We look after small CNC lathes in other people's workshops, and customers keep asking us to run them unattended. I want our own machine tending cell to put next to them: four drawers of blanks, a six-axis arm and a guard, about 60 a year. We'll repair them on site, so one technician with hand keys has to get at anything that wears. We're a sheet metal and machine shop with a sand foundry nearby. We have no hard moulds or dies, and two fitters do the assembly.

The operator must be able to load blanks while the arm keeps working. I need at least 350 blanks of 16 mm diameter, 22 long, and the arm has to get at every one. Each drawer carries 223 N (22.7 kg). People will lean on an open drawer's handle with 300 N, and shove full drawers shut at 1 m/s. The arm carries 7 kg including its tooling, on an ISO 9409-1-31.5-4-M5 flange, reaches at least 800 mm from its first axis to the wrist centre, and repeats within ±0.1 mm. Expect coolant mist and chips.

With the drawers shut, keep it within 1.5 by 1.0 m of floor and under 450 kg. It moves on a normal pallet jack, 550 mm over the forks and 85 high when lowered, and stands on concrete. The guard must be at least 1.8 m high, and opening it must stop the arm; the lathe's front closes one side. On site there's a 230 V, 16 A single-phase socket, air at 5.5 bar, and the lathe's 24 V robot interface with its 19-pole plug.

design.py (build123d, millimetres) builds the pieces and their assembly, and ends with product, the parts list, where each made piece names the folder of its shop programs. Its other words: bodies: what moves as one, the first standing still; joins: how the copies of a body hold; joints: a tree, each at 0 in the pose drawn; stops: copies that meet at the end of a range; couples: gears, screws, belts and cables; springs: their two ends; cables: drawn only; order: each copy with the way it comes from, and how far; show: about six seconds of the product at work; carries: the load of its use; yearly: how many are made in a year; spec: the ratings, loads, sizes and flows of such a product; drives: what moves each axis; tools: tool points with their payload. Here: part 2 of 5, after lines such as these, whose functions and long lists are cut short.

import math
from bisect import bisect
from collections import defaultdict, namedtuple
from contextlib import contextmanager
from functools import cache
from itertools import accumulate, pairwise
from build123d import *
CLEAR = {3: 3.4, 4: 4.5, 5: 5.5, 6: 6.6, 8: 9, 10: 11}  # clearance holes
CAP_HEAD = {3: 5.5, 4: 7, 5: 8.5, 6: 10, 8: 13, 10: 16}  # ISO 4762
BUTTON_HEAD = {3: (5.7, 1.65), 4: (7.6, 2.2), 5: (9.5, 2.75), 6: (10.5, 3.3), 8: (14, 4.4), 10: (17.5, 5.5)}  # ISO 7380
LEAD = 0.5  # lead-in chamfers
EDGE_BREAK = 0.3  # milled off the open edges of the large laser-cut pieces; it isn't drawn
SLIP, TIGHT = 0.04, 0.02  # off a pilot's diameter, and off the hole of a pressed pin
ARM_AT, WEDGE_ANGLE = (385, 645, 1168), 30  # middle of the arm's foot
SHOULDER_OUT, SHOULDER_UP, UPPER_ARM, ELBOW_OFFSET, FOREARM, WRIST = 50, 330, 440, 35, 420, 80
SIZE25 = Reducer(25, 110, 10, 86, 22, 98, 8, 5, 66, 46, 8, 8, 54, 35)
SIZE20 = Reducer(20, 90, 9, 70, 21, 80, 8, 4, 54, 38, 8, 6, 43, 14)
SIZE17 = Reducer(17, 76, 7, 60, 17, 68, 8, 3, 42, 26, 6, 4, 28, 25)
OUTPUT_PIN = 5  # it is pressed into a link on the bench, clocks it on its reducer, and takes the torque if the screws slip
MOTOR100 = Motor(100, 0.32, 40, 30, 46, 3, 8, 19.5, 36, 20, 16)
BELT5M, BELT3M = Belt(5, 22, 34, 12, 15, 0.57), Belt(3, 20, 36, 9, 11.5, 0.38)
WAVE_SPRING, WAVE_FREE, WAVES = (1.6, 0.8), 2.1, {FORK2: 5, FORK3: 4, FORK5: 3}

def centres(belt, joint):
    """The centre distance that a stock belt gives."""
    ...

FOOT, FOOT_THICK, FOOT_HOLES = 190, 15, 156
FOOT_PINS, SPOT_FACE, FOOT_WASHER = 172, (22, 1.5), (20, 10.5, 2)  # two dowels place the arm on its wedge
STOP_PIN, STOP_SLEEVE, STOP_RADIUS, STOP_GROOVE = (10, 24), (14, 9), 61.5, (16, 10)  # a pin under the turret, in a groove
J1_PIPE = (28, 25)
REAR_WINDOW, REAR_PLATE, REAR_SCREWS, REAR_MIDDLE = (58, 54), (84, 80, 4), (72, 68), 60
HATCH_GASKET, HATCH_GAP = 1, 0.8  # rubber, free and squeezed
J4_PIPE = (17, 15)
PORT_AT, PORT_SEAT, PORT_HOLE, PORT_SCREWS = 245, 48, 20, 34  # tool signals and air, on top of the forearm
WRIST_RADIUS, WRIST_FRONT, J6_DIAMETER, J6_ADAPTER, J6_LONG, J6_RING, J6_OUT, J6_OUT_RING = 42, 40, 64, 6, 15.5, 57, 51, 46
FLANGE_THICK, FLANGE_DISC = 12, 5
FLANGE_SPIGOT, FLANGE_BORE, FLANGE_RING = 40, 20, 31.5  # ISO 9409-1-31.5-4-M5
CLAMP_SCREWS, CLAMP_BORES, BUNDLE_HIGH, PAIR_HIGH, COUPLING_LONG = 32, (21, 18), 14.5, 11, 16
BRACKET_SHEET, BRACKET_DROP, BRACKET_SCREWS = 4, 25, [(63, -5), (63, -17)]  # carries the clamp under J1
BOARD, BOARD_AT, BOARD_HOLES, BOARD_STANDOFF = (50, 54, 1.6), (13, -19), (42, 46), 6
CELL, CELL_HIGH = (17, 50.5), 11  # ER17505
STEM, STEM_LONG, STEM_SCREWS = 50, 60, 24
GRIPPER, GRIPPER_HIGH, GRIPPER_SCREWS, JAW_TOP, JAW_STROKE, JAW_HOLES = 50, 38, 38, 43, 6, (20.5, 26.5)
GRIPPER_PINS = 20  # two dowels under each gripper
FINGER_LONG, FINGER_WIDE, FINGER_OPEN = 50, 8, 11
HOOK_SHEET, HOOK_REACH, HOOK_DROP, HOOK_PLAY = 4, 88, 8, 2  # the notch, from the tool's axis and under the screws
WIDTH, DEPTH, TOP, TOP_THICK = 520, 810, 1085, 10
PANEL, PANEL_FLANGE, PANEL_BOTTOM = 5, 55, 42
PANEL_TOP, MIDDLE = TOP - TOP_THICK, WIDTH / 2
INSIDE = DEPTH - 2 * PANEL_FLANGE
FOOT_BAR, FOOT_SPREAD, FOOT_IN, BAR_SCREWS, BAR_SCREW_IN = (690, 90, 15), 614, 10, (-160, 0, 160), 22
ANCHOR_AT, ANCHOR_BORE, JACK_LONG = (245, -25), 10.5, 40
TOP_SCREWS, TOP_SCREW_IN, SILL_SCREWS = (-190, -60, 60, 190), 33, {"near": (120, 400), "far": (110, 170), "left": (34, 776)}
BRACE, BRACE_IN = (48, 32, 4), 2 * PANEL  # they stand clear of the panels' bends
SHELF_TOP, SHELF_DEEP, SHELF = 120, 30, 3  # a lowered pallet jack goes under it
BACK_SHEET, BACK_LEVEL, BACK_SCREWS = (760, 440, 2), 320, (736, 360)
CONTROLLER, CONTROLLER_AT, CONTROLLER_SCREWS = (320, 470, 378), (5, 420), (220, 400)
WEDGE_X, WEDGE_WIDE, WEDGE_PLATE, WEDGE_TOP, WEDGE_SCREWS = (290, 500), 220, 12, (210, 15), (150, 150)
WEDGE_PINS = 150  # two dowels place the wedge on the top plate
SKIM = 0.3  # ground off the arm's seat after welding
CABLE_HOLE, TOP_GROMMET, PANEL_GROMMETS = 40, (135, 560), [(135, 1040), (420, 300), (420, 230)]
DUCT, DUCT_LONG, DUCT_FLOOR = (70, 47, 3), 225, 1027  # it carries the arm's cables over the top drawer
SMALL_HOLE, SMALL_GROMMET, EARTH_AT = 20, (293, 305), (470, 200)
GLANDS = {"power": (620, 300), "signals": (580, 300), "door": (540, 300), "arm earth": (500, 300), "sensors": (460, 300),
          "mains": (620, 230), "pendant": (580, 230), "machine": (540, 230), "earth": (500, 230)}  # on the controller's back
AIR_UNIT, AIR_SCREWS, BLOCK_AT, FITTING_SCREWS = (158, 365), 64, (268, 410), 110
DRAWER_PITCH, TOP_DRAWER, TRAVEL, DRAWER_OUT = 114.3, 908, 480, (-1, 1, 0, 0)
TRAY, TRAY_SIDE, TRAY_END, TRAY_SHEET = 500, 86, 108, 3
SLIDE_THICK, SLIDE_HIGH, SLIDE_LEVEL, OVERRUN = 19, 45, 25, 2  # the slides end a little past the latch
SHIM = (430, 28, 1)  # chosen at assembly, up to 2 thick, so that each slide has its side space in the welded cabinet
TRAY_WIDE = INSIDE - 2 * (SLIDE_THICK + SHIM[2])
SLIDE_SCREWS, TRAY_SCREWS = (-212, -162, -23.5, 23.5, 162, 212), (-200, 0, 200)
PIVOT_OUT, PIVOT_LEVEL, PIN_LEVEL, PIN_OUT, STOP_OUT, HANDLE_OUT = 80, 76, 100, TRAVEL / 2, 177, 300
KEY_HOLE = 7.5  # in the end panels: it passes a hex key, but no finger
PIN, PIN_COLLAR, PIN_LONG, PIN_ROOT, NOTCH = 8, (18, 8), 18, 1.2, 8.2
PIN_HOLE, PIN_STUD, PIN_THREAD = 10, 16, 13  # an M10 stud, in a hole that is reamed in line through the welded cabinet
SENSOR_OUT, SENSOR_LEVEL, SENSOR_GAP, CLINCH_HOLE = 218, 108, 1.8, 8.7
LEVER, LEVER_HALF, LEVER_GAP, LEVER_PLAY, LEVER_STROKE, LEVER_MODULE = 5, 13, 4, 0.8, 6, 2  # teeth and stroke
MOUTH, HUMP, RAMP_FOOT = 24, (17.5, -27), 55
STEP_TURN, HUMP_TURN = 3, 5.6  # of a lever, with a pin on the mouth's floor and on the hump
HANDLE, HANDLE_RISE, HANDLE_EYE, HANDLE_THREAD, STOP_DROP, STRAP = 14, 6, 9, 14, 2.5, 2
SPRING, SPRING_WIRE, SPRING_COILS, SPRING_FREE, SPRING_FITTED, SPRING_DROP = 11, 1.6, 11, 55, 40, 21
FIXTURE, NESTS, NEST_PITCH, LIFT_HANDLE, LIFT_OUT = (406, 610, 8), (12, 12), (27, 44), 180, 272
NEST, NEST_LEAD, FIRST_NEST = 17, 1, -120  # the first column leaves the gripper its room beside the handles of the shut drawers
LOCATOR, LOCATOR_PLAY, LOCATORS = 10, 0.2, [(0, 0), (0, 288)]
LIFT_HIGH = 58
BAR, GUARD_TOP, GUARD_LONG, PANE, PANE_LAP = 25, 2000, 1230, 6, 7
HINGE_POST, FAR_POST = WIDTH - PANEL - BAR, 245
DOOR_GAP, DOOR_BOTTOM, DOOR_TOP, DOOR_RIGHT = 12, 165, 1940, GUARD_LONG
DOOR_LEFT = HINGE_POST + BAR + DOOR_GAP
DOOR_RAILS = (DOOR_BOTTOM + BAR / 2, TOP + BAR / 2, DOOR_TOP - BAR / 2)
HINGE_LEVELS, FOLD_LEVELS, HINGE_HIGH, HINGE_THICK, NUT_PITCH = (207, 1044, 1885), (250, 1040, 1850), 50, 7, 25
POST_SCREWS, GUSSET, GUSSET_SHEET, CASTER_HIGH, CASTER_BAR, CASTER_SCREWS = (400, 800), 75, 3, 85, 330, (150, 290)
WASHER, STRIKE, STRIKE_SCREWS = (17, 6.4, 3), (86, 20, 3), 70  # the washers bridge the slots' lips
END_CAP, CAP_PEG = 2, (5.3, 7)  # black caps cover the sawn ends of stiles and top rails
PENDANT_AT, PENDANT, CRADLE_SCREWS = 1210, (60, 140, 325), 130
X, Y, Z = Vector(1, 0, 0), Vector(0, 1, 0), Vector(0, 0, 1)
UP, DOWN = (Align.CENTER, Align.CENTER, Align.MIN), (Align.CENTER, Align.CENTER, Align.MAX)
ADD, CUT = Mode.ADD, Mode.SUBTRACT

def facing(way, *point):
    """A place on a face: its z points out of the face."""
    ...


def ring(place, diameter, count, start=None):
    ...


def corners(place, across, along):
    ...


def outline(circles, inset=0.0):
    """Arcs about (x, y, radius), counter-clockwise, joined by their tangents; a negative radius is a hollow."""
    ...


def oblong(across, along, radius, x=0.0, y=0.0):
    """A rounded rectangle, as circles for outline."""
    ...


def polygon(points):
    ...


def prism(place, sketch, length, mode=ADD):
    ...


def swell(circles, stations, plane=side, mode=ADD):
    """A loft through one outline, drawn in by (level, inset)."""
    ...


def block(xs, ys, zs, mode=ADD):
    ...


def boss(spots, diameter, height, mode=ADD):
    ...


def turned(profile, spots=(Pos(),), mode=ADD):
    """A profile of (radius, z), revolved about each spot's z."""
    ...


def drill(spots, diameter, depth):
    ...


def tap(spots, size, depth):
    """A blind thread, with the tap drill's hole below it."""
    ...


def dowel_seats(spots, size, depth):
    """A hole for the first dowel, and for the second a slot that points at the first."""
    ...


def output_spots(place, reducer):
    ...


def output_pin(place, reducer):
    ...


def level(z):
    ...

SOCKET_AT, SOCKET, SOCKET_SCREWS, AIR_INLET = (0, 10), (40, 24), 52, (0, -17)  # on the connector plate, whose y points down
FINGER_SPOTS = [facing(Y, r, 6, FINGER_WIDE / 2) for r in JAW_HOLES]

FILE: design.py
@cache
def make_finger():
    """Flat, with x outward from the gripper's axis and y along it."""
    with BuildPart() as p:
        with BuildSketch() as s:
            Polygon((FINGER_OPEN, 0), (30, 0), (30, 6), (16, 6), (16, FINGER_LONG - 14), (FINGER_OPEN + 3, FINGER_LONG),
                    (FINGER_OPEN, FINGER_LONG), align=None)
            fillet(s.vertices().sort_by_distance((16, 6))[0], 1.6)
        extrude(amount=FINGER_WIDE)
        drill(FINGER_SPOTS, CLEAR[3], 6)
    return p.part


def fold(start, end, high, thick):
    """A flange of a sheet that lies on z = 0, bent up with a radius of one thickness; the sheet lies left of the way from start to end."""
    start, along = Vector(start), Vector(end) - Vector(start)
    with BuildSketch() as s:
        with Locations((0, 2 * thick)):
            Circle(2 * thick)
            Circle(thick, mode=CUT)
        Rectangle(2 * thick, 2 * thick, align=Align.MIN, mode=Mode.INTERSECT)
        with Locations((thick, 2 * thick)):
            Rectangle(thick, high - 2 * thick, align=Align.MIN)
    prism(Plane(start, x_dir=along.cross(Z), z_dir=-along), s.sketch, -along.length)


BRACKET_CLAMP = facing(X, BUNDLE_HIGH, 0, BRACKET_DROP - 7) * Rot(180, 0, 90)


@cache
def make_cable_bracket():
    """It hangs under the J1 carrier, upside down, and its flange stands beside the axis."""
    thick, half = BRACKET_SHEET, CLAMP_SCREWS / 2 + 7
    root, (x, near), (_, far) = BUNDLE_HIGH + 2 * thick, *BRACKET_SCREWS
    with BuildPart() as p:
        extrude(polygon([(root, -half), (root + 10, -half), (x + 5, -near - 5), (x + 5, half), (root, half)]), amount=thick)
        fold((root, half), (root, -half), BRACKET_DROP, thick)
        boss([Pos(x, -y) for y in (near, far)], CLEAR[4], thick, CUT)
        drill(ring(BRACKET_CLAMP, CLAMP_SCREWS, 2, 90), 4, thick)
    return p.part


@cache
def make_drawer_hook():
    """It stands out sideways from the stem. Its notch straddles a drawer's handle, presses it down and draws it."""
    half, prong = HANDLE / 2 + HOOK_PLAY, 9
    with BuildPart() as p:
        with BuildSketch() as s:
            start, end, tip = HOOK_REACH - half - prong, HOOK_REACH + half + prong, HOOK_DROP + 10
            Polygon((-20, 13), (-20, -13), (end - 8, -13), (end, -5), (end, tip), (start, tip), (start - 5, 13), align=None)
            fillet(s.vertices(), 3)
            add(outline(oblong(2 * half, 40, 4, HOOK_REACH, HOOK_DROP - half + 20)), mode=CUT)
            with Locations(*ring(Pos(), STEM_SCREWS, 2, 0)):
                Circle(CLEAR[4] / 2, mode=CUT)
        extrude(amount=HOOK_SHEET)
    return p.part

# ---------------------------------------------------------------- cabinet
DRAWER_LEVELS = [TOP_DRAWER - k * DRAWER_PITCH for k in range(4)]
LOCK_PINS = [(way * PIN_OUT, z + PIN_LEVEL) for z in DRAWER_LEVELS for way in (-1, 1)]
SENSORS = [(way * SENSOR_OUT, z + SENSOR_LEVEL) for z in DRAWER_LEVELS for way in (-1, 1)]
AIR_SPOTS = ring(Pos(AIR_UNIT[0] - MIDDLE, AIR_UNIT[1], PANEL), AIR_SCREWS, 2, 90)
BLOCK_SPOTS = ring(Pos(BLOCK_AT[0] - MIDDLE, BLOCK_AT[1], PANEL), FITTING_SCREWS, 2, 90)
BACK_SPOTS = corners(Pos(0, 0, BACK_SHEET[2]), *BACK_SCREWS)


@cache
def make_end_panel(near):
    """A pan that opens outward. Its x is counted from the cabinet's middle, its y from the floor."""
    bend = 2 * PANEL
    half, low, high = MIDDLE - bend, PANEL_BOTTOM + bend, PANEL_TOP - bend
    short, relief = MIDDLE - BAR - 2 * PANEL, PANEL + 3
    with BuildPart() as p:
        web = [(half - relief, low), (half - relief, low + relief), (half, low + relief), (half, high - relief),
               (short, high - relief), (short, high)]
        extrude(polygon(web + [(-x, y) for x, y in web[::-1]]), amount=PANEL)
        fold((relief - half, low), (half - relief, low), PANEL_FLANGE, PANEL)
        fold((half, low + relief), (half, high - relief), PANEL_FLANGE, PANEL)
        fold((short, high), (-short, high), PANEL_FLANGE, PANEL)
        fold((-half, high - relief), (-half, low + relief), PANEL_FLANGE, PANEL)
        boss([Pos(x, z + SLIDE_LEVEL) for z in DRAWER_LEVELS for x in SLIDE_SCREWS], CLEAR[5], PANEL, CUT)
        boss([Pos(way * x, z + PIVOT_LEVEL) for z in DRAWER_LEVELS for x in (PIVOT_OUT, STOP_OUT) for way in (-1, 1)], KEY_HOLE, PANEL, CUT)
        boss([Pos(x, z) for x, z in LOCK_PINS], PIN_HOLE, PANEL, CUT)
        drill([facing(-Y, x, PANEL_BOTTOM, PANEL_FLANGE - BAR_SCREW_IN) for x in BAR_SCREWS], CLEAR[10], PANEL)
        drill([facing(Y, x, PANEL_TOP, PANEL_FLANGE - TOP_SCREW_IN) for x in TOP_SCREWS], CLEAR[6], PANEL)
        guard = [x - MIDDLE for x in SILL_SCREWS["near"]] if near else [MIDDLE - x for x in (*SILL_SCREWS["far"], FAR_POST + BAR / 2)]
        drill([facing(Y, x, PANEL_TOP, PANEL_FLANGE - BAR / 2) for x in guard], CLEAR[6], PANEL)
        back = 1 if near else -1
        drill(ring(facing(back * X, back * MIDDLE, BACK_LEVEL, (BACK_SCREWS[0] - INSIDE) / 2), BACK_SCREWS[1], 2, 0), 6, PANEL)
        if near:
            boss([Pos(x, z) for x, z in SENSORS], 12, PANEL, CUT)
            drill(AIR_SPOTS + BLOCK_SPOTS, 5, PANEL)
            drill([facing(X, MIDDLE, z, PANEL_FLANGE - BAR / 2) for z in POST_SCREWS], CLEAR[6], PANEL)
            boss([Pos(SMALL_GROMMET[0] - MIDDLE, SMALL_GROMMET[1])], SMALL_HOLE, PANEL, CUT)
        else:
            boss([Pos(MIDDLE - x, z) for x, z in PANEL_GROMMETS], CABLE_HOLE, PANEL, CUT)
            boss([Pos(MIDDLE - EARTH_AT[0], EARTH_AT[1])], 6, PANEL, CUT)
    return p.part


def channel(wide, deep, thick, span=INSIDE):
    """A folded channel along y."""
    half, long = wide / 2 - 2 * thick, span / 2
    block((-half, half), (-long, long), (0, thick))
    fold((half, -long), (half, long), deep, thick)
    fold((-half, long), (-half, -long), deep, thick)


@cache
def make_brace():
    with BuildPart() as p:
        channel(*BRACE)
    return p.part


@cache
def make_cable_duct():
    with BuildPart() as p:
        channel(*DUCT, DUCT_LONG)
        extrude(outline(oblong(CABLE_HOLE, 8, 1, 0, DUCT_LONG / 2)), amount=DUCT[2], mode=CUT)  # for the grommet's lip
    return p.part


CONTROLLER_MIDDLE = Pos(CONTROLLER_AT[0] + CONTROLLER[0] / 2, CONTROLLER_AT[1], SHELF_TOP)
SHELF_PLACE = facing(-Z, MIDDLE, DEPTH / 2, SHELF_TOP)
SHELF_SPOTS = corners(SHELF_PLACE.inverse() * CONTROLLER_MIDDLE * Rot(180, 0, 0) * Pos(0, 0, SHELF), *CONTROLLER_SCREWS)


@cache
def make_shelf():
    with BuildPart() as p:
        channel(WIDTH - 4 * PANEL, SHELF_DEEP, SHELF)
        drill(SHELF_SPOTS, CLEAR[8], SHELF)
    return p.part


@cache
def make_back_sheet():
    with BuildPart() as p:
        extrude(outline(oblong(*BACK_SHEET[:2], 6)), amount=BACK_SHEET[2])
        drill(BACK_SPOTS, CLEAR[6], BACK_SHEET[2])
    return p.part


ANCHOR_SPOTS = [Pos(way * ANCHOR_AT[0], ANCHOR_AT[1]) for way in (-1, 1)]


@cache
def make_foot_bar():
    long, wide, thick = FOOT_BAR
    with BuildPart() as p:
        extrude(outline(oblong(long, wide, 32)), amount=thick)
        boss([Pos(way * FOOT_SPREAD / 2, 0) for way in (-1, 1)] + ANCHOR_SPOTS, 16, thick, CUT)
        boss([Pos(x, BAR_SCREW_IN - FOOT_IN) for x in BAR_SCREWS], 10, thick, CUT)
    return p.part


WEDGE_MIDDLE = Pos(sum(WEDGE_X) / 2, ARM_AT[1])
PLATE_SCREWS = [(MIDDLE + x, y) for x in TOP_SCREWS for y in (TOP_SCREW_IN, DEPTH - TOP_SCREW_IN)]
NEAR_SILL_SPOTS = [(x, BAR / 2) for x in SILL_SCREWS["near"]]
FAR_SILL_SPOTS = [(x, DEPTH - BAR / 2) for x in SILL_SCREWS["far"]]
LEFT_SILL_SPOTS = [(BAR / 2, y) for y in SILL_SCREWS["left"]]
POST_SPOTS = [(BAR / 2, BAR / 2), (BAR / 2, DEPTH - BAR / 2), (FAR_POST + BAR / 2, DEPTH - BAR / 2)]


@cache
def make_top_plate():
    with BuildPart() as p:
        extrude(polygon([(0, 0), (HINGE_POST - 1, 0), (HINGE_POST - 1, BAR + 1), (WIDTH, BAR + 1), (WIDTH, DEPTH), (0, DEPTH)]), amount=TOP_THICK)
        boss([Pos(*spot) for spot in PLATE_SCREWS], 6, TOP_THICK, CUT)
        boss([Pos(*spot) for spot in NEAR_SILL_SPOTS + FAR_SILL_SPOTS + LEFT_SILL_SPOTS + POST_SPOTS], CLEAR[6], TOP_THICK, CUT)
        boss(corners(WEDGE_MIDDLE, *WEDGE_SCREWS), CLEAR[10], TOP_THICK, CUT)
        boss(ring(WEDGE_MIDDLE, WEDGE_PINS, 2, 90), 8 - TIGHT, TOP_THICK, CUT)
        boss([Pos(*TOP_GROMMET)], CABLE_HOLE, TOP_THICK, CUT)
    return p.part


BASE_FRAME = Pos(*ARM_AT) * Rot(0, WEDGE_ANGLE, 0)
WEDGE_FOOT, WEDGE_WALL = TOP + WEDGE_PLATE, 10


def under_wedge(x):
    """The height of the sloping plate's underside, over the wedge's foot."""
    under = (BASE_FRAME * Pos(0, 0, SKIM - WEDGE_TOP[1])).position
    return under.Z - (x - under.X) * math.tan(math.radians(WEDGE_ANGLE)) - WEDGE_FOOT


WEDGE_HEEL, WEDGE_TOE = WEDGE_X[0] + 8, WEDGE_X[1] - 36


@cache
def make_wedge_foot():
    with BuildPart() as p:
        extrude(outline(oblong(WEDGE_X[1] - WEDGE_X[0], WEDGE_WIDE, 6)), amount=WEDGE_PLATE)
        boss(corners(Pos(), *WEDGE_SCREWS), 10, WEDGE_PLATE, CUT)
        dowel_seats(ring(Pos(0, 0, WEDGE_PLATE), WEDGE_PINS, 2, 90), 8, WEDGE_PLATE)
    return p.part


@cache
def make_wedge_side():
    with BuildPart() as p:
        extrude(polygon([(0, 0), (WEDGE_TOE - WEDGE_HEEL, 0), (WEDGE_TOE - WEDGE_HEEL, under_wedge(WEDGE_TOE)), (0, under_wedge(WEDGE_HEEL))]),
                amount=WEDGE_WALL)
    return p.part


@cache
def make_wedge_back():
    with BuildPart() as p:
        block((0, WEDGE_WIDE - 12 - 2 * WEDGE_WALL), (0, math.floor(under_wedge(WEDGE_HEEL + WEDGE_WALL))), (0, WEDGE_WALL))
    return p.part


@cache
def make_wedge_top():
    with BuildPart() as p:
        extrude(outline(oblong(WEDGE_TOP[0], WEDGE_WIDE, 6)), amount=WEDGE_TOP[1] - SKIM)
        boss(corners(Pos(), FOOT_HOLES, FOOT_HOLES), 10, WEDGE_TOP[1], CUT)
        boss(ring(Pos(), FOOT_PINS, 2, 90), 8 - TIGHT, WEDGE_TOP[1], CUT)
    return p.part


# ---------------------------------------------------------------- drawers
def on_wall(way, x, z):
    """On the outside of a tray's side wall."""
    return facing(way * Y, x, way * TRAY_WIDE / 2, z)


def bush_spots(way):
    """The two pivots, and the stop in the left lever's slot."""
    return [on_wall(way, x, PIVOT_LEVEL) for x in (-PIVOT_OUT, PIVOT_OUT)] + [on_wall(way, -STOP_OUT, PIVOT_LEVEL - STOP_DROP)]


LOCATOR_SPOTS = [Pos(*spot) for spot in LOCATORS]


@cache
def make_tray():
    half, long = TRAY_WIDE / 2 - 2 * TRAY_SHEET, TRAY / 2
    with BuildPart() as p:
        block((-long, long), (-half, half), (0, TRAY_SHEET))
        fold((-long, -half), (long, -half), TRAY_SIDE, TRAY_SHEET)
        fold((long, half), (-long, half), TRAY_SIDE, TRAY_SHEET)
        for way in (-1, 1):
            drill([on_wall(way, x, SLIDE_LEVEL) for x in TRAY_SCREWS], CLEAR[5], TRAY_SHEET)
            drill(bush_spots(way), CLINCH_HOLE, TRAY_SHEET)
        boss(LOCATOR_SPOTS, 8.2, TRAY_SHEET, CUT)
    return p.part


@cache
def make_slide_shim():
    with BuildPart() as p:
        extrude(outline(oblong(*SHIM[:2], 3)), amount=SHIM[2])
        boss([Pos(x, 0) for x in TRAY_SCREWS], CLEAR[5], SHIM[2], CUT)
    return p.part


@cache
def make_tray_end():
    with BuildPart() as p:
        extrude(outline(oblong(TRAY_WIDE, TRAY_END, 2 * TRAY_SHEET, 0, TRAY_END / 2)), amount=TRAY_SHEET)
    return p.part


LOCATOR_PROFILE = [(0, -TRAY_SHEET), (3.5, -TRAY_SHEET), (4, LEAD - TRAY_SHEET), (4, 0), (LOCATOR / 2, 0), (LOCATOR / 2, FIXTURE[2] - 2),
                   (LOCATOR / 2 - 2, FIXTURE[2] + 2), (0, FIXTURE[2] + 2)]


@cache
def make_locator():
    with BuildPart() as p:
        turned(LOCATOR_PROFILE)
    return p.part


def tooth_gap(turn):
    """The gap between two involute teeth of a lever's sector, whose pitch radius is PIVOT_OUT."""
    pressure, module = math.radians(20), LEVER_MODULE
    base, involute = PIVOT_OUT * math.cos(pressure), lambda a: math.tan(a) - a
    half = lambda r: (math.pi * module / 4 + 0.1) / PIVOT_OUT + involute(math.acos(base / r)) - involute(pressure)
    radii = (PIVOT_OUT - 1.25 * module, PIVOT_OUT, PIVOT_OUT + 1.25 * module)
    a, b = ([Vector(r, 0).rotate(Axis.Z, 180 + turn + way * math.degrees(half(r))) for r in radii] for way in (1, -1))
    return Face(Wire([Edge.make_three_point_arc(*a), Edge.make_line(a[2], b[2]), Edge.make_three_point_arc(*b[::-1]), Edge.make_line(b[0], a[0])]))


NOTCH_AT = Vector(PIN_OUT - PIVOT_OUT, PIN_LEVEL - PIVOT_LEVEL)


def under_pin(along, turn):
    """The point of a lever that lies under a pin, when the drawer is off its latch by along and the lever is pressed down by turn."""
    return (NOTCH_AT + Vector(along, -PIN / 2)).rotate(Axis.Z, turn)


def notch_outline(wide):
    return Pos(NOTCH_AT) * Rot(0, 0, 90 + math.degrees(math.atan2(NOTCH_AT.Y, NOTCH_AT.X))) * outline([(-0.3, 0, wide / 2), (7, 0, wide / 2)])


@cache
def make_lever(left, notch=NOTCH):
    """The pivot is its origin and the handle lies along +x. The left one has a tooth on its centre line, the right one a gap."""
    tip, half = HANDLE_OUT - PIVOT_OUT, LEVER_HALF
    horn, pitch = SPRING_FITTED / 2 - PIVOT_OUT, 180 * LEVER_MODULE / PIVOT_OUT
    with BuildPart() as p:
        with BuildSketch():
            Circle(PIVOT_OUT + LEVER_MODULE)
            add(polygon([(-100, -half), (0, -half), (0, half), (-100, half - 6)]), mode=Mode.INTERSECT)  # it rises, and must pass under the pins
            add([tooth_gap(pitch * (k + 0.5 * left)) for k in range(-3, 3)], mode=CUT)
            add(polygon([(0, -half), (tip / 2, -half), (tip, HANDLE_RISE - HANDLE_EYE), (tip, HANDLE_RISE + HANDLE_EYE),
                         *(under_pin(end, HUMP_TURN) for end in HUMP), (RAMP_FOOT, half), (0, half)]))
            mouth = [under_pin(way * MOUTH / 2, turn) for way, turn in ((-1, STEP_TURN), (1, STEP_TURN), (1, LEVER_STROKE), (-1, LEVER_STROKE))]
            add([polygon(mouth), notch_outline(notch)], mode=CUT)
            add(polygon([(horn, -SPRING_DROP - 6), (horn + 9, -SPRING_DROP - 6), (horn + 20, -half), (horn, -half)]))
            with Locations((tip, HANDLE_RISE)):
                Circle(HANDLE_EYE)
                Circle(CLEAR[6] / 2, mode=CUT)
            with Locations((horn, -SPRING_DROP)):
                Rectangle(12, 4)  # holds the spring
            Circle(5, mode=CUT)
            if left:
                pin = Vector(STOP_OUT - PIVOT_OUT, -STOP_DROP)
                ends = [pin.rotate(Axis.Z, turn) for turn in (-0.3, LEVER_STROKE - 0.12)]
                add(outline([(end.X, end.Y, 5.25) for end in ends]), mode=CUT)
        extrude(amount=LEVER)
    return p.part


BUSH_LONG = LEVER_GAP + LEVER + LEVER_PLAY
BUSH_PROFILE = [(3.3, 0), (8, 0), (8, LEVER_GAP - LEVER_PLAY), (4.97, LEVER_GAP - LEVER_PLAY), (4.97, BUSH_LONG - 0.3),
                (4.67, BUSH_LONG), (3.3, BUSH_LONG)]


@cache
def make_pivot_bush():
    with BuildPart() as p:
        turned(BUSH_PROFILE)
    return p.part


PIN_SHANK = PIN_HOLE - SLIP
PIN_PROFILE = [(0, -PIN_STUD), (PIN_SHANK / 2 - 2 * LEAD, -PIN_STUD), (PIN_SHANK / 2, 2 * LEAD - PIN_STUD), (PIN_SHANK / 2, 0),
               (PIN_COLLAR[0] / 2 - EDGE_BREAK, 0), (PIN_COLLAR[0] / 2, EDGE_BREAK), (PIN_COLLAR[0] / 2, PIN_COLLAR[1]), (PIN / 2, PIN_COLLAR[1]),
               (PIN / 2, PIN_LONG - LEAD), (PIN / 2 - LEAD, PIN_LONG), (0, PIN_LONG)]


@cache
def make_lock_pin():
    """Its shank places it in the end panel, and a nut on the shank's thread draws its collar tight."""
    with BuildPart() as p:
        turned(PIN_PROFILE)
        root = p.edges().filter_by(GeomType.CIRCLE).filter_by_position(Axis.Z, PIN_COLLAR[1], PIN_COLLAR[1]).sort_by(SortBy.RADIUS)[0]
        fillet(root, PIN_ROOT)
    return p.part


@cache
def make_strap():
    with BuildPart() as p:
        with BuildSketch():
            SlotCenterToCenter(2 * PIVOT_OUT, 20)
        extrude(amount=STRAP)
        boss(ring(Pos(), 2 * PIVOT_OUT, 2, 0), CLEAR[6], STRAP, CUT)
    return p.part


@cache
def make_latch_spring():
    with BuildPart() as p:
        boss([Pos()], SPRING, SPRING_FITTED)
        boss([Pos()], SPRING - 2 * SPRING_WIRE, SPRING_FITTED, CUT)
    return p.part


HANDLE_LONG = TRAY_WIDE + 2 * LEVER_GAP
HANDLE_ENDS = [facing(-Z, 0, 0, 0), Pos(0, 0, HANDLE_LONG)]


@cache
def make_handle():
    with BuildPart() as p:
        boss([Pos()], HANDLE, HANDLE_LONG)
        tap(HANDLE_ENDS, 6, HANDLE_THREAD)
    return p.part


def nest(column, row):
    return Pos(FIRST_NEST + column * NEST_PITCH[0], (row - (NESTS[1] - 1) / 2) * NEST_PITCH[1])


FIXTURE_OUTLINE = oblong(*FIXTURE[:2], 6)
LOCATOR_SLOT = [(LOCATORS[1][0], LOCATORS[1][1] + way * 1.5, (LOCATOR + LOCATOR_PLAY) / 2) for way in (1, -1)]


@cache
def make_fixture_plate():
    r, thick = NEST / 2, FIXTURE[2]
    with BuildPart() as p:
        extrude(outline(FIXTURE_OUTLINE), amount=thick)
        turned([(0, 0), (r, 0), (r, thick - NEST_LEAD), (r + NEST_LEAD, thick), (0, thick)],
               [nest(column, row) for column in range(NESTS[0]) for row in range(NESTS[1])], CUT)
        boss(LOCATOR_SPOTS[:1], LOCATOR + LOCATOR_PLAY, thick, CUT)
        extrude(outline(LOCATOR_SLOT), amount=thick, mode=CUT)
        boss(corners(Pos(), LIFT_HANDLE, 2 * LIFT_OUT), CLEAR[4], FIXTURE[2], CUT)
        boss(corners(Pos(), LIFT_HANDLE, 2 * LIFT_OUT), 8.5, 3, CUT)
    return p.part


# ---------------------------------------------------------------- guard
SLOT_SHAPE = [(3.25, 12.5), (3.25, 10.3), (7.1, 10.3), (7.1, 8.8), (2.9, 4.6), (-2.9, 4.6), (-7.1, 8.8), (-7.1, 10.3), (-3.25, 10.3), (-3.25, 12.5)]
CORE_HOLE = 5  # takes an M6 tap


def profile_section(cells):
    """Slotted profile of one or two cells of 25, the second toward +y: its outline, its hollow, and the middles of its core holes."""
    last, edge = (cells - 1) * BAR, BAR / 2 - 1
    turn = lambda points, angle, y: [tuple(Vector(u, v).rotate(Axis.Z, angle) + Vector(0, y))[:2] for u, v in points]
    points = []
    for angle, ys in ((0, [last]), (90, range(last, -1, -BAR)), (180, [0]), (270, range(0, last + 1, BAR))):
        ys = list(ys)
        points += turn([(edge, BAR / 2)], angle, ys[0]) + [point for y in ys
                                                           for point in turn(SLOT_SHAPE, angle, y)] + turn([(-edge, BAR / 2)], angle, ys[-1])
    hollow = [(2.9, 4.6), (7.6, 9.3), (7.6, BAR - 9.3), (2.9, BAR - 4.6)]
    return points, [hollow + [(-u, v) for u, v in hollow[::-1]]] * (cells - 1), [(0, k * BAR) for k in range(cells)]


# length, cells, tapped ends, and cross holes as (along, direction, offset)
Bar = namedtuple("Bar", "long cells ends cross")
RAIL_UNDER, DOOR_HIGH = GUARD_TOP - 2 * BAR, DOOR_TOP - DOOR_BOTTOM
LEAF2_START = 2 * BAR + DOOR_GAP
STILE_HOLES = tuple((z - DOOR_BOTTOM, "x", 0) for z in DOOR_RAILS)
long_rail = lambda post: Bar(GUARD_LONG - BAR, 2, (0,),
                             ((post - BAR / 2, "y", 0), (GUARD_LONG - 1.5 * BAR, "x", 0), (GUARD_LONG - 1.5 * BAR, "x", BAR)))
BARS = {
    "Corner post": Bar(GUARD_TOP - TOP, 1, (0,), ((GUARD_TOP - TOP - 1.5 * BAR, "x", 0), (GUARD_TOP - TOP - BAR / 2, "y", 0))),
    "Hinge post": Bar(RAIL_UNDER - PANEL_BOTTOM - PANEL, 1, (1,), ()),
    "Far post": Bar(RAIL_UNDER - TOP, 1, (0, 1), ()),
    "Left sill": Bar(DEPTH - 2 * BAR, 1, (), ()),
    "Near sill": Bar(HINGE_POST - BAR, 1, (), ()),
    "Far sill": Bar(FAR_POST - BAR, 1, (), ()),
    "Near top rail": long_rail(HINGE_POST),
    "Far top rail": long_rail(FAR_POST),
    "Cross top rail": Bar(DEPTH - 2 * BAR, 2, (0, 1), ()),
    "Door stile": Bar(DOOR_HIGH, 1, (), STILE_HOLES),
    "Corner stile": Bar(DOOR_HIGH, 2, (), STILE_HOLES),
    "Front door rail": Bar(DOOR_RIGHT - DOOR_LEFT - 2 * BAR, 1, (0, 1), ()),
    "Side door rail": Bar(DEPTH - LEAF2_START - 2 * BAR, 1, (0, 1), ()),
    "Caster leg": Bar(CASTER_BAR, 1, (0,), tuple((z, "x", 0) for z in CASTER_SCREWS)),
}
END_THREAD = 18


def cross_spots(bar):
    return [facing(-X, -BAR / 2, offset, z) if way == "x" else facing(-Y, offset, -BAR / 2, z) for z, way, offset in bar.cross]


def end_spots(bar):
    return [facing(Z if end else -Z, x, y, end * bar.long) for end in bar.ends for x, y in profile_section(bar.cells)[2]]


@cache
def make_bar(name):
    bar = BARS[name]
    points, hollows, cores = profile_section(bar.cells)
    with BuildPart() as p:
        with BuildSketch():
            Polygon(*points, align=None)
            for hollow in hollows:
                Polygon(*hollow, align=None, mode=CUT)
            with Locations(*cores):
                Circle(CORE_HOLE / 2, mode=CUT)
        extrude(amount=bar.long)
        for spots, diameter, depth in ((cross_spots(bar), CLEAR[6], 2 * BAR), (end_spots(bar), 6, END_THREAD)):
            if spots:
                drill(spots, diameter, depth)
    return p.part


UPPER_LEAF, LOWER_LEAF = DOOR_RAILS[2] - DOOR_RAILS[1] - BAR, DOOR_RAILS[1] - DOOR_RAILS[0] - BAR
PANES = {  # the openings; each pane laps into the slots round it
    "Left pane": (BARS["Left sill"].long, RAIL_UNDER - TOP - BAR),
    "Near pane": (BARS["Near sill"].long, RAIL_UNDER - TOP - BAR),
    "Far pane": (BARS["Far sill"].long, RAIL_UNDER - TOP - BAR),
    "Upper front pane": (BARS["Front door rail"].long, UPPER_LEAF),
    "Lower front pane": (BARS["Front door rail"].long, LOWER_LEAF),
    "Upper side pane": (BARS["Side door rail"].long, UPPER_LEAF),
    "Lower side pane": (BARS["Side door rail"].long, LOWER_LEAF),
}


def pane_outline(name):
    wide, high = PANES[name]
    return outline(oblong(wide + 2 * PANE_LAP, high + 2 * PANE_LAP, 3, wide / 2, high / 2))


@cache
def make_pane(name):
    with BuildPart() as p:
        extrude(pane_outline(name), amount=PANE / 2, both=True)
    return p.part


GUSSET_SPOTS = [(0, 22), (0, 22 + NUT_PITCH), (-45, 0)]  # from where the middles of stile and rail cross

@cache
def make_gusset():
    with BuildPart() as p:
        extrude(outline([(BAR / 2 - 3, 3 - BAR / 2, 3), (BAR / 2 - 3, GUSSET - BAR / 2 - 3, 3), (3 - BAR / 2, GUSSET - BAR / 2 - 3, 3),
                         (BAR / 2 - GUSSET + 3, BAR / 2 - 3, 3), (BAR / 2 - GUSSET + 3, 3 - BAR / 2, 3)]), amount=GUSSET_SHEET)
        boss([Pos(*spot) for spot in GUSSET_SPOTS], CLEAR[6], GUSSET_SHEET, CUT)
    return p.part


CRADLE_SHEET, CRADLE_DEEP, CRADLE_WIDE, CRADLE_LIP, CRADLE_CHEEK = 3, PENDANT[0] + 13, 137, 52, 75


@cache
def make_pendant_cradle():
    """A pocket whose back is screwed to the post at x = 0. The pendant stands in it, and comes out only upward."""
    bend, relief = 2 * CRADLE_SHEET, CRADLE_SHEET + 2
    front, back, half = bend - CRADLE_DEEP, -bend, CRADLE_WIDE / 2 - bend
    with BuildPart() as p:
        block((front, back), (relief - half, half - relief), (0, CRADLE_SHEET))
        block((front + relief, back - relief), (-half, half), (0, CRADLE_SHEET))
        fold((back, relief - half), (back, half - relief), CRADLE_SCREWS + 35, CRADLE_SHEET)
        fold((front, half - relief), (front, relief - half), CRADLE_LIP, CRADLE_SHEET)
        fold((back - relief, half), (front + relief, half), CRADLE_CHEEK, CRADLE_SHEET)
        fold((front + relief, -half), (back - relief, -half), CRADLE_CHEEK, CRADLE_SHEET)
        drill(ring(facing(X, 0, 0, CRADLE_SCREWS), NUT_PITCH, 2, 90), CLEAR[6], CRADLE_SHEET)
    return p.part


# ---------------------------------------------------------------- bought parts
@cache
def make_screw(kind, size, long):
    r, tip = size / 2, min(0.6, 0.12 * size)
    shank = [(0, -long), (r - tip, -long), (r, tip - long), (r, 0)]
    if kind == "ISO4762":
        head, high = CAP_HEAD[size] / 2, size
        crown = [(head, 0), (head, 0.9 * high), (head - 0.1 * high, high), (0, high)]
    else:
        head, high = BUTTON_HEAD[size][0] / 2, BUTTON_HEAD[size][1]
        crown = [(head, 0), (head, 0.15 * high), (0.9 * head, 0.4 * high), (0.7 * head, 0.74 * high), (0.42 * head, high), (0, high)]
    with BuildPart() as p:
        turned(shank + crown)
        with BuildSketch(Plane.XY.offset(high)):
            RegularPolygon((0.46 if kind == "ISO4762" else 0.33) * size, 6)
        extrude(amount=-0.55 * high, mode=CUT)
    return p.part


@cache
def make_dowel(size, long):
    with BuildPart() as p:
        turned([(0, 0), (0.4 * size, 0), (size / 2, size / 10), (size / 2, long - size / 10), (0.4 * size, long), (0, long)])
    return p.part


@cache
def make_turned(*profile):
    """A bought part that is round."""
    with BuildPart() as p:
        turned(profile)
    return p.part


def hexagon(across, low, high):
    with BuildSketch(Plane.XY.offset(low)) as s:
        RegularPolygon(across / 2, 6, major_radius=False)
    extrude(s.sketch, amount=high - low)


@cache
def make_nut(size, across, high):
    with BuildPart() as p:
        hexagon(across, 0, high)
        boss([Pos()], size, high, CUT)
    return p.part


@cache
def make_bearing_ring(fork, inner):
    bore, outside, width = (v / k for v, k in zip(fork.bearing, (2, 2, 1)))
    split = bore + 0.32 * (outside - bore)
    if inner:
        return make_turned((bore, 0), (split, 0), (split, 2), (split + 1, 2), (split + 1, width - 2), (split, width - 2),
                           (split, width), (bore, width))
    split, shield = split + 0.03, outside - 1.8
    return make_turned((shield, 0), (outside, 0), (outside, width), (shield, width), (shield, width - 0.3), (split, width - 0.3),
                       (split, width - 1.97), (split + 1, width - 1.97), (split + 1, 1.97), (split, 1.97), (split, 0.3), (shield, 0.3))


@cache
def make_wave_spring(fork):
    """One open turn of waves, drawn at its free height about the middle of its gap."""
    wide, thick = WAVE_SPRING
    radius, rise = fork.bearing[0] / 2 + 0.3 + wide / 2, (WAVE_FREE - thick) / 2
    with BuildPart() as p:
        places = [Rot(0, 0, turn) * facing(Y, radius, 0, rise * math.cos(math.radians(WAVES[fork] * turn))) for turn in range(6, 355, 6)]
        loft([place * polygon([(u * wide / 2, v * thick / 2) for u, v in ((1, 1), (-1, 1), (-1, -1), (1, -1))]) for place in places])
    return p.part


def flat(shaft, low, high, mode):
    """The flat of a shaft, or the land that it drives in a bore."""
    block((shaft / 2 - 1, shaft / 2 + 0.5), (-shaft / 2, shaft / 2), (low, high), mode)


def flatted_bore(shaft, low, high, play):
    with BuildPart() as bore:
        boss([Pos(0, 0, low)], shaft + play, high - low)
        flat(shaft, low, high, CUT)
    return bore.part


def hollow_of(reducer):
    return {SIZE25: J1_PIPE[0], SIZE20: 0, SIZE17: J4_PIPE[0]}[reducer] / 2


@cache
def make_circular_spline(reducer):
    """The unit's fixed part, with the outer ring of its crossed roller bearing. The flange sits on z = 0, the output lies toward -z."""
    r, pilot, ring_at = reducer, (reducer.body - SLIP) / 2, 4 - reducer.long
    race, shaft = r.out / 2 + 0.03, r.shaft / 2 + 0.05
    with BuildPart() as p:
        turned([(race, ring_at), (pilot - LEAD, ring_at), (pilot, ring_at + LEAD), (pilot, 0), (r.flange / 2, 0), (r.flange / 2, r.thick),
                (shaft, r.thick), (shaft, r.thick - 2.5), (race, r.thick - 2.5),
                (race, ring_at + 7.05), (race + 3, ring_at + 7.05), (race + 3, ring_at + 1.95), (race, ring_at + 1.95)])
        screws = ring(Pos(0, 0, r.thick), r.ring, r.count)
        drill(screws, CLEAR[r.screw], r.thick)
        drill(screws, CAP_HEAD[r.screw] + 0.6, r.screw)
    return p.part


def output_thread(reducer):
    return reducer.out_screw + 3.5


@cache
def make_flexspline(reducer):
    """The unit's output: the bearing's inner ring and the thin cup."""
    r, out, floor = reducer, (reducer.out - SLIP) / 2, output_thread(reducer) + 2 - reducer.long
    hole = hollow_of(r) + 0.2 * bool(hollow_of(r))
    with BuildPart() as p:
        turned([(hole, -r.long), (out - LEAD, -r.long), (out, LEAD - r.long), (out, 6 - r.long), (out + 3, 6 - r.long), (out + 3, 11 - r.long),
                (out, 11 - r.long), (out, r.thick - 3), (out - 1.2, r.thick - 3), (out - 1.2, floor), (hole, floor)])
        drill(output_spots(facing(-Z, 0, 0, -r.long), r), r.out_screw, output_thread(r))
        drill(output_pin(facing(-Z, 0, 0, -r.long), r), OUTPUT_PIN, 6)
    return p.part


@cache
def make_wave_generator(reducer, belt):
    r, hole, end = reducer, hollow_of(reducer) + 0.5 * bool(hollow_of(reducer)), reducer.thick + 1 + belt.pulley
    cam, shaft = r.out / 2 - 1.3, r.shaft / 2
    with BuildPart() as p:
        turned([(hole, -4), (cam, -4), (cam, r.thick - 2.55), (shaft, r.thick - 2.55), (shaft, r.thick + 0.05), (shaft + 1.5, r.thick + 0.05),
                (shaft + 1.5, r.thick + 1), (shaft, r.thick + 1), (shaft, end), (hole, end)])
        flat(r.shaft, r.thick + 1, end, CUT)
    return p.part


J6_PLATE = WRIST - FLANGE_THICK - WRIST_FRONT - J6_ADAPTER  # the output face, from the adapter


@cache
def make_j6_circular_spline():
    r, spigot = J6_DIAMETER / 2, (MOTOR100.pilot - SLIP) / 2
    with BuildPart() as p:
        turned([(8.05, -2.5), (spigot, -2.5), (spigot, 0), (r, 0), (r, J6_LONG), (20.03, J6_LONG), (20.03, 14.05), (22, 14.05), (22, 9.95),
                (20.03, 9.95), (20.03, 1), (8.05, 1)])
        screws = ring(Pos(0, 0, J6_LONG), J6_RING, 6, 0)
        drill(screws, CLEAR[3], J6_LONG)
        drill(screws, 6, 3)
    return p.part


@cache
def make_j6_flexspline():
    r, spigot = J6_OUT / 2, (FLANGE_BORE - SLIP) / 2
    with BuildPart() as p:
        turned([(19, 1.5), (20, 1.5), (20, 10), (21.97, 10), (21.97, 14), (20, 14), (20, J6_LONG + 0.5), (r, J6_LONG + 0.5), (r, J6_PLATE),
                (spigot, J6_PLATE), (spigot, J6_PLATE + 3), (0, J6_PLATE + 3), (0, J6_LONG - 1), (19, J6_LONG - 1)])
        drill(ring(Pos(0, 0, J6_PLATE), J6_OUT_RING, 6), 3, 5.8)
    return p.part


@cache
def make_j6_wave_generator():
    with BuildPart() as p:
        turned([(0, -2), (8, -2), (8, 1.05), (18.9, 1.05), (18.9, 8), (8, 8), (8, J6_LONG - 1.05), (0, J6_LONG - 1.05)])
        add(flatted_bore(MOTOR100.shaft, -2, J6_LONG, SLIP), mode=CUT)
    return p.part


@cache
def make_stator(motor):
    """The flange lies on z = 0 and the shaft points to +z."""
    m, gap = motor, 0.29 * motor.square
    with BuildPart() as p:
        extrude(outline(oblong(m.square, m.square, m.square / 10)), amount=-m.stator)
        boss([Pos()], m.pilot - SLIP, 2.5)
        drill([Pos(0, 0, 2.5)], m.shaft + 0.06, m.stator + 2.5)
        drill([Pos(0, 0, -7)], 2 * gap, m.stator - 12)
        drill(ring(Pos(), m.ring, 4), m.screw, 9)
    return p.part


@cache
def make_rotor(motor):
    m, r, magnets = motor, motor.shaft / 2, 0.29 * motor.square - 0.5
    back, disc = 5 - m.stator, -m.stator - m.brake / 2
    with BuildPart() as p:
        turned([(0, -m.stator - m.brake - 6), (r, -m.stator - m.brake - 6), (r, disc - 1), (magnets, disc - 1), (magnets, disc + 1), (r, disc + 1),
                (r, back + 0.05), (magnets, back + 0.05), (magnets, -7.05), (r, -7.05), (r, m.reach), (0, m.reach)])
        flat(m.shaft, 4, m.reach, CUT)
    return p.part


def socket_at(motor, encoder):
    """The mouth of a motor's power or encoder socket, which faces +x."""
    m = motor
    return facing(X, m.square / 2 - 0.5, (1 if encoder else -1) * m.square / 10, -m.stator - m.brake / 2 + (m.brake / 4 if m is MOTOR100 else 0))


@cache
def make_brake(motor):
    m = motor
    with BuildPart() as p:
        drill_place = Pos(0, 0, -m.stator - m.brake)
        boss([drill_place], 0.88 * m.square, m.brake)
        for encoder in (0, 1):
            with Locations(socket_at(m, encoder)):
                Box(m.square / 6, m.square / 6, 6, align=DOWN)
        boss([drill_place], m.shaft + 1, m.brake, CUT)
        boss([drill_place * Pos(0, 0, m.brake / 2 - 1.2)], 0.58 * m.square, 2.4, CUT)
    return p.part


@cache
def make_encoder(motor):
    m, r = motor, 0.37 * motor.square
    top = -m.stator - m.brake
    return make_turned((0, top - m.encoder), (r - 2, top - m.encoder), (r, top - m.encoder + 2), (r, top), (m.shaft / 2 + 0.5, top),
                       (m.shaft / 2 + 0.5, top - 7), (0, top - 7))


def pulley_radius(belt, teeth):
    return teeth * belt.pitch / math.tau - belt.line


SET_SCREWS = {BELT5M: (4, 8), BELT3M: (3, 4)}


def set_screw_spot(belt, shaft, out):
    return facing(X, shaft / 2 - 1 + out, 0, belt.pulley / 2)


def set_screw_hole(belt, teeth, shaft):
    """Its mouth, size and depth, from a groove of the pulley to the shaft's flat."""
    depth = pulley_radius(belt, teeth) - shaft / 2 + 1
    return [set_screw_spot(belt, shaft, depth)], SET_SCREWS[belt][0], depth


@cache
def make_set_screw(size, long):
    with BuildPart() as p:
        turned([(0, 0), (size / 2, 0), (size / 2, 0.5 - long), (size / 2 - 0.5, -long), (0, -long)])
        with BuildSketch():
            RegularPolygon(size / 4, 6, major_radius=False)
        extrude(amount=-2, mode=CUT)
    return p.part


@cache
def make_pulley(belt, teeth, shaft):
    """Both slide on, and a set screw holds each. The motor's has no flanges, so the belt slips over it; the reducer's lies against a shoulder."""
    r, groove, rim = pulley_radius(belt, teeth), belt.pitch * 0.3, 1 * (teeth == belt.large)
    with BuildPart() as p:
        with BuildSketch(Plane.XY.offset(rim)):
            Circle(r)
            with PolarLocations(r - groove / 4, teeth):
                Circle(groove, mode=CUT)
        extrude(amount=belt.pulley - 2 * rim)
        if rim:
            boss([Pos(), Pos(0, 0, belt.pulley - rim)], 2 * r + belt.pitch, rim)
            add(flatted_bore(shaft, 0, belt.pulley, TIGHT), mode=CUT)
        else:
            boss([Pos()], shaft + TIGHT, belt.pulley, CUT)
        drill(*set_screw_hole(belt, teeth, shaft))
    return p.part


@cache
def make_belt(belt, joint):
    """About the reducer's pulley at the origin, and the motor's along +x; its teeth aren't drawn"""
    wheels = [(0, 0, pulley_radius(belt, belt.large)), (centres(belt, joint), 0, pulley_radius(belt, belt.small))]
    with BuildPart() as p:
        extrude(outline(wheels, -0.35 * belt.pitch), amount=belt.width)
        extrude(outline(wheels), amount=belt.width, mode=CUT)
    return p.part


@cache
def make_plug(hole, grip):
    r = hole / 2
    return make_turned((r - 2, -grip), (r - 0.5, -grip), (r + 0.5, 1 - grip), (r + 0.5, 0), (r + 2, 0), (r + 1.5, 1.5), (0, 1.5),
                       (0, -0.5), (r - 2, -0.5))


@cache
def make_grommet(hole, wall):
    r = hole / 2
    return make_turned((r - 3, -wall - 2), (r, -wall - 2), (r + 1, -wall), (r, -wall), (r, 0), (r + 5, 0), (r + 4, 3), (r - 3, 3))


@cache
def make_cable_clamp(bore, high):
    """It holds a bundle that runs along x."""
    with BuildPart() as p:
        extrude(outline(oblong(12, CLAMP_SCREWS + 10, 3)), amount=3)
        block((-6, 6), (-bore / 2 - 1, bore / 2 + 1), (0, high))
        boss([facing(X, -6, 0, high)], bore + 3, 12)
        boss([facing(X, -6, 0, high)], bore, 12, CUT)
        boss(ring(Pos(), CLAMP_SCREWS, 2, 90), CLEAR[4], 3, CUT)
    return p.part


@cache
def make_lead_coupling():
    """Keyed plugs for the J6 motor's two leads, which run along x."""
    with BuildPart() as p:
        extrude(outline(oblong(12, CLAMP_SCREWS + 10, 3)), amount=3)
        prism(Plane.YZ.offset(-COUPLING_LONG / 2), outline(oblong(20, 16, 2, 0, 8)), COUPLING_LONG)
        boss(ring(Pos(), CLAMP_SCREWS, 2, 90), CLEAR[4], 3, CUT)
    return p.part


@cache
def make_cable_clip():
    with BuildPart() as p:
        block((-5, 5), (-3.25, 3.25), (-2.2, 0))
        block((-5, 5), (-6, 6), (0, 7.5))
        boss([facing(X, -5, 0, 3.5)], 5.2, 10, CUT)
    return p.part


@cache
def make_cable_tie(wide):
    """On its adhesive mount, round a loom that runs along x."""
    with BuildPart() as p:
        extrude(outline(oblong(12, wide + 2, 2)), amount=1)
        prism(Plane.YZ.offset(-2.4), outline(oblong(wide + 2, 14.5, 3, 0, 7.5)), 4.8)
        prism(Plane.YZ.offset(-2.4), outline(oblong(wide, 12.5, 2, 0, 7.5)), 4.8, CUT)
    return p.part


@cache
def make_earth_lug():
    with BuildPart() as p:
        extrude(outline([(0, 0, 6), (12, 0, 3)]), amount=1)
        boss([facing(X, 10, 0, 2.5)], 5, 10)
        boss([Pos()], 6.4, 1, CUT)
    return p.part


@cache
def make_standoff():
    with BuildPart() as p:
        hexagon(5.5, 0, BOARD_STANDOFF)
        boss([Pos(0, 0, -4)], 3, 4)
        drill([Pos(0, 0, BOARD_STANDOFF)], 3, 5)
    return p.part


CELL_AXIS = facing(Y, 0, -CELL[1] / 2, CELL_HIGH)


def make_backup_cell():
    return make_turned((0, 0), (CELL[0] / 2, 0), (CELL[0] / 2, CELL[1]), (0, CELL[1]))


@cache
def make_cell_clip():
    """On its adhesive foot; its jaws reach past the cell's middle."""
    with BuildPart() as p:
        extrude(outline(oblong(24, 24, 2)), amount=2)
        boss([facing(Y, 0, -10, CELL_HIGH)], CELL[0] + 2.8, 20)
        boss([CELL_AXIS], *CELL, CUT)
        block((-12, 12), (-12, 12), (CELL_HIGH + 3.5, 2 * CELL_HIGH), CUT)
    return p.part


@cache
def make_clinch_nut():
    return make_turned((3, -0.9), (CLINCH_HOLE / 2, -0.9), (CLINCH_HOLE / 2, 0), (5.5, 0), (5.5, 4), (3, 4))


def make_stop_sleeve():
    return make_washer(STOP_SLEEVE[0], STOP_PIN[0], STOP_SLEEVE[1])


@cache
def make_washer(outside, bore, thick):
    return make_turned((bore / 2, 0), (outside / 2, 0), (outside / 2, thick), (bore / 2, thick))


@cache
def make_arm_socket():
    with BuildPart() as p:
        extrude(outline(oblong(SOCKET_SCREWS + 11, SOCKET[1] + 8, 4)), amount=4)
        prism(level(-REAR_PLATE[2] - HATCH_GAP), outline(oblong(SOCKET[0] - 1, SOCKET[1] - 1, 3)), 19 + REAR_PLATE[2] + HATCH_GAP)
        boss(ring(Pos(), SOCKET_SCREWS, 2, 0), CLEAR[4], 4, CUT)
    return p.part


@cache
def make_arm_plug():
    with BuildPart() as p:
        swell(oblong(SOCKET[0] + 3, SOCKET[1] + 8, 6), [(8, 0), (50, 1), (68, 4)], level)
        prism(level(8), outline(oblong(SOCKET[0] - 1, SOCKET[1] - 1, 3)), 11, CUT)
        boss(ring(Pos(0, 0, 68), 19, 2, 0), 16, 12)
    return p.part


@cache
def make_air_fitting():
    with BuildPart() as p:
        hexagon(14, 0, 7)
        boss([Pos(0, 0, -10)], 10, 30)
        boss([Pos(0, 0, -10)], 4, 30, CUT)
    return p.part


@cache
def make_tool_port():
    with BuildPart() as p:
        extrude(outline(oblong(44, 27, 8)), amount=4)
        boss([Pos(0, 5.5, 4), Pos(0, -5.5, 4)], 10.5, 14)
        boss(ring(Pos(), PORT_SCREWS, 2, 0), CLEAR[3], 4, CUT)
    return p.part


VALVE_OUTLETS, GRIPPER_PORTS = (4.5, 13), (-11, 11)  # to each side of the middle: one closes a gripper, one opens it


@cache
def make_sensor_block():
    with BuildPart() as p:
        extrude(outline(oblong(36, 44, 4)), amount=10)
        boss([Pos(x, -13, 10) for x in (-8, 8)], 9, 12)
        boss([Pos(way * x, 13, 10) for x in VALVE_OUTLETS for way in (-1, 1)], 8, 12)
        boss(ring(Pos(), STEM_SCREWS, 2, 0), CLEAR[4], 10, CUT)
    return p.part


JAW_TURNS = [Rot(0, 0, turn) for turn in (0, 120, 240)]


def jaw_guide(start, end, play):
    with BuildPart() as p:
        block((start, end), (-3 - play, 3 + play), (GRIPPER_HIGH - 6, GRIPPER_HIGH + 1))
        block((start, end), (-4.5 - play, 4.5 + play), (GRIPPER_HIGH - 10 - play, GRIPPER_HIGH - 6 + play))
    return p.part


def gripper_port(x):
    return facing(-Y, x, -GRIPPER / 2 - 7, 14)


@cache
def make_gripper_body():
    with BuildPart() as p:
        turned([(0, 0), (GRIPPER / 2, 0), (GRIPPER / 2, GRIPPER_HIGH - 1), (GRIPPER / 2 - 1, GRIPPER_HIGH), (0, GRIPPER_HIGH)])
        add([turn * jaw_guide(FINGER_OPEN - JAW_STROKE, 22, 0.03) for turn in JAW_TURNS], mode=CUT)
        screws = ring(Pos(0, 0, GRIPPER_HIGH), GRIPPER_SCREWS, 2, 90)
        drill(screws, CLEAR[4], GRIPPER_HIGH)
        drill(screws, 7.5, 15)
        dowel_seats(ring(facing(-Z, 0, 0, 0), GRIPPER_PINS, 2, 90), 4, 6)
        boss([gripper_port(x) * Pos(0, 0, -12) for x in GRIPPER_PORTS], 8, 12)
    return p.part


@cache
def make_gripper_jaw():
    with BuildPart() as p:
        add(jaw_guide(FINGER_OPEN, 22, 0))
        block((FINGER_OPEN, 30), (-FINGER_WIDE / 2, FINGER_WIDE / 2), (GRIPPER_HIGH + 0.2, JAW_TOP))
        drill([Pos(r, 0, JAW_TOP) for r in JAW_HOLES], 3, JAW_TOP - GRIPPER_HIGH - 0.2)
    return p.part


def slide_member(steps, stops, stop_depths):
    """A member of a two-way slide along x, from steps of (z0, z1, inner half height, outer half height); z = 0 lies on the panel."""
    for low, high, inner, outer in steps:
        for way in (1, -1):
            block((-TRAY / 2, TRAY / 2), (way * inner, way * outer), (low, high))
    for xs in stops:
        for depths in stop_depths:
            block(xs, (6, 11), depths)


END_STOPS = [(way * ((TRAVEL + OVERRUN) / 2 + 5), way * TRAY / 2) for way in (1, -1)]


@cache
def make_slide_outer():
    with BuildPart() as p:
        slide_member([(0, 4, 0, SLIDE_HIGH / 2), (4, 13, 19.5, SLIDE_HIGH / 2), (11, 13, 17.5, 19.5)], END_STOPS, [(4, 5.8)])
        boss([Pos(x, 0) for x in SLIDE_SCREWS], 8, 5.5)
        boss([Pos(x, 0) for x in SLIDE_SCREWS], 5, 5.5, CUT)
    return p.part


@cache
def make_slide_middle():
    with BuildPart() as p:
        slide_member([(6, 8.5, 0, 19.45), (8.5, 10.95, 14, 19.45), (4.05, 6, 16, 19.45), (10.95, 15, 14, 17.3), (13, 15, 12, 14)], [(-5, 5)],
                     [(4.2, 6), (8.5, 10.3)])
    return p.part


@cache
def make_slide_inner():
    with BuildPart() as p:
        slide_member([(15.05, SLIDE_THICK, 0, 16), (12.95, 15.05, 0, 11.8), (10.5, 12.95, 0, 13.95)], END_STOPS, [(8.7, 10.5)])
        drill([Pos(x, 0, SLIDE_THICK) for x in TRAY_SCREWS], 5, 8.5)
    return p.part


SENSOR_IN = PANEL + SLIDE_THICK + SHIM[2] - LEVER_GAP - LEVER - SENSOR_GAP


@cache
def make_drawer_sensor():
    with BuildPart() as p:
        boss([Pos(0, 0, -SENSOR_IN)], 12, SENSOR_IN + 28)
        hexagon(17, 0, 4)
    return p.part


@cache
def make_lift_handle():
    with BuildPart() as p:
        with BuildLine(Plane.XZ):
            FilletPolyline((-LIFT_HANDLE / 2, 0), (-LIFT_HANDLE / 2, LIFT_HIGH), (LIFT_HANDLE / 2, LIFT_HIGH), (LIFT_HANDLE / 2, 0), radius=10)
        with BuildSketch():
            with Locations((-LIFT_HANDLE / 2, 0)):
                Circle(5)
        sweep()
        boss(ring(Pos(), LIFT_HANDLE, 2, 0), 4, 10, CUT)
    return p.part


@cache
def make_levelling_foot():
    with BuildPart() as p:
        turned([(0, 0), (36, 0), (36, 7), (14, 16), (8, 16), (8, 72), (0, 72)])
        hexagon(12, 72, 84)
    return p.part


@cache
def make_anchor_jack():
    with BuildPart() as p:
        hexagon(24, 0, 8)
        boss([Pos()], 16, JACK_LONG)
        boss([Pos()], ANCHOR_BORE, JACK_LONG, CUT)
    return p.part


@cache
def make_slot_nut(holes):
    """Its z = 0 is the profile's face, and it lies along x."""
    shape = [(3, -0.7), (3, -2.2), (6.5, -2.2), (6.5, -3.9), (4, -6.4)]
    long = 14 + (holes - 1) * NUT_PITCH
    with BuildPart() as p:
        prism(Plane.YZ.offset(-long / 2), polygon(shape + [(-y, z) for y, z in shape[::-1]]), long)
        drill(ring(Pos(), (holes - 1) * NUT_PITCH, holes, 0), 6, 7)
    return p.part


@cache
def make_end_cap(cells):
    """It lies on a profile's end, at z = 0, and its soft pegs are squeezed into the core holes."""
    r, long = CAP_PEG[0] / 2, CAP_PEG[1]
    with BuildPart() as p:
        extrude(outline(oblong(BAR, cells * BAR, 1.5)), amount=END_CAP)
        fillet(p.edges().group_by(Axis.Z)[-1], 1)
        turned([(0, 0), (r, 0), (r, 1 - long), (r - LEAD, -long), (0, -long)], ring(Pos(), (cells - 1) * BAR, cells, 90))
    return p.part


HINGE_SCREW = (BAR + DOOR_GAP) / 2


@cache
def make_hinge_leaf(fixed):
    """The pin lies along x, HINGE_THICK over the profiles' faces; the fixed leaf lies toward -y."""
    way, half = -1 if fixed else 1, HINGE_HIGH / 2
    axis = lambda x: [facing(X, x, 0, HINGE_THICK)]
    with BuildPart() as p:
        extrude(outline(oblong(HINGE_HIGH, 22, 6, 0, way * 18.2)), amount=HINGE_THICK)
        for start, long in ((-half, 14), (half - 14, 14)) if fixed else ((-10.9, 21.8),):
            boss(axis(start), 2 * HINGE_THICK - 0.4, long)
            block((max(start, 6 - half), min(start + long, half - 6)), (0, way * 9), (1, HINGE_THICK))
        boss(axis(-12), 6 if fixed else 6.1, 24, ADD if fixed else CUT)
        screws = ring(Pos(0, way * HINGE_SCREW, HINGE_THICK), NUT_PITCH, 2, 0)
        drill(screws, CLEAR[6], HINGE_THICK)
        drill(screws, 11, 3.4)
    return p.part


@cache
def make_guard_fitting(long, low, high, thick):
    """A catch, switch or actuator that two screws hold on a slot along x."""
    with BuildPart() as p:
        extrude(outline(oblong(long, high - low, 3, 0, (low + high) / 2)), amount=thick)
        screws = ring(Pos(0, 0, thick), NUT_PITCH, 2, 0)
        drill(screws, CLEAR[6], thick)
        drill(screws, 11, thick - 3.6)
    return p.part


@cache
def make_door_catch():
    """Its magnet reaches up over the strike on the top rail, which also stops the leaf."""
    with BuildPart() as p:
        add(make_guard_fitting(50, -10, 44, 10))
        block((-25, 25), (BAR / 2 + 2, 44), (0, STRIKE[2]), CUT)
    return p.part


@cache
def make_catch_strike():
    with BuildPart() as p:
        extrude(outline(oblong(*STRIKE[:2], 3)), amount=STRIKE[2])
        boss(ring(Pos(), STRIKE_SCREWS, 2, 0), CLEAR[6], STRIKE[2], CUT)
    return p.part


CASTER_WHEEL, CASTER_TRAIL = 60, 24


@cache
def make_caster_stem():
    return make_turned((0, -11), (8, -11), (8, -8), (5, -8), (5, -4.95), (12, -4.95), (10, 0), (3, 0), (3, 14), (0, 14))


@cache
def make_caster_fork():
    with BuildPart() as p:
        turned([(0, -14), (19, -14), (19, -8), (15, -5), (5.05, -5), (5.05, -7.95), (8.05, -7.95), (8.05, -11.05), (0, -11.05)])
        for x in (-14, 11):
            prism(Plane.YZ.offset(x), outline([(-CASTER_TRAIL, CASTER_WHEEL / 2 - CASTER_HIGH, 9), (8, -13, 4), (-8, -13, 4)]), 3)
        boss([facing(X, -11, -CASTER_TRAIL, CASTER_WHEEL / 2 - CASTER_HIGH)], 8, 22)
    return p.part


CONTROLLER_GLANDS = {name: facing(X, CONTROLLER_AT[0] + CONTROLLER[0] + 20, *spot) for name, spot in GLANDS.items()}


@cache
def make_controller_cabinet():
    deep, wide, high = CONTROLLER
    with BuildPart() as p:
        block((20 - deep / 2, deep / 2), (-wide / 2, wide / 2), (0, high))
        block((22 - deep / 2, deep / 2 - 2), (2 - wide / 2, wide / 2 - 2), (16, high - 2), CUT)
        block((19 - deep / 2, 25 - deep / 2), (20 - wide / 2, wide / 2 - 20), (30, high - 20), CUT)
        boss(corners(Pos(), *CONTROLLER_SCREWS), 8, 14, CUT)
        boss([CONTROLLER_MIDDLE.inverse() * gland * Pos(0, 0, -20) for gland in CONTROLLER_GLANDS.values()], 22, 20)
    return p.part


@cache
def make_controller_door():
    """On the cabinet's front: x across, y down, z toward the operator."""
    with BuildPart() as p:
        extrude(outline(oblong(*CONTROLLER[1:], 4)), amount=20)
        fillet(p.edges().group_by(Axis.Z)[-1], 3)
        boss([Pos(135, -5, 20)], 100, 4)
        with Locations(*[Pos(135, -5 + y, 24) for y in range(-30, 31, 12)]):
            Box(70, 6, 4, align=DOWN, mode=CUT)
    return p.part
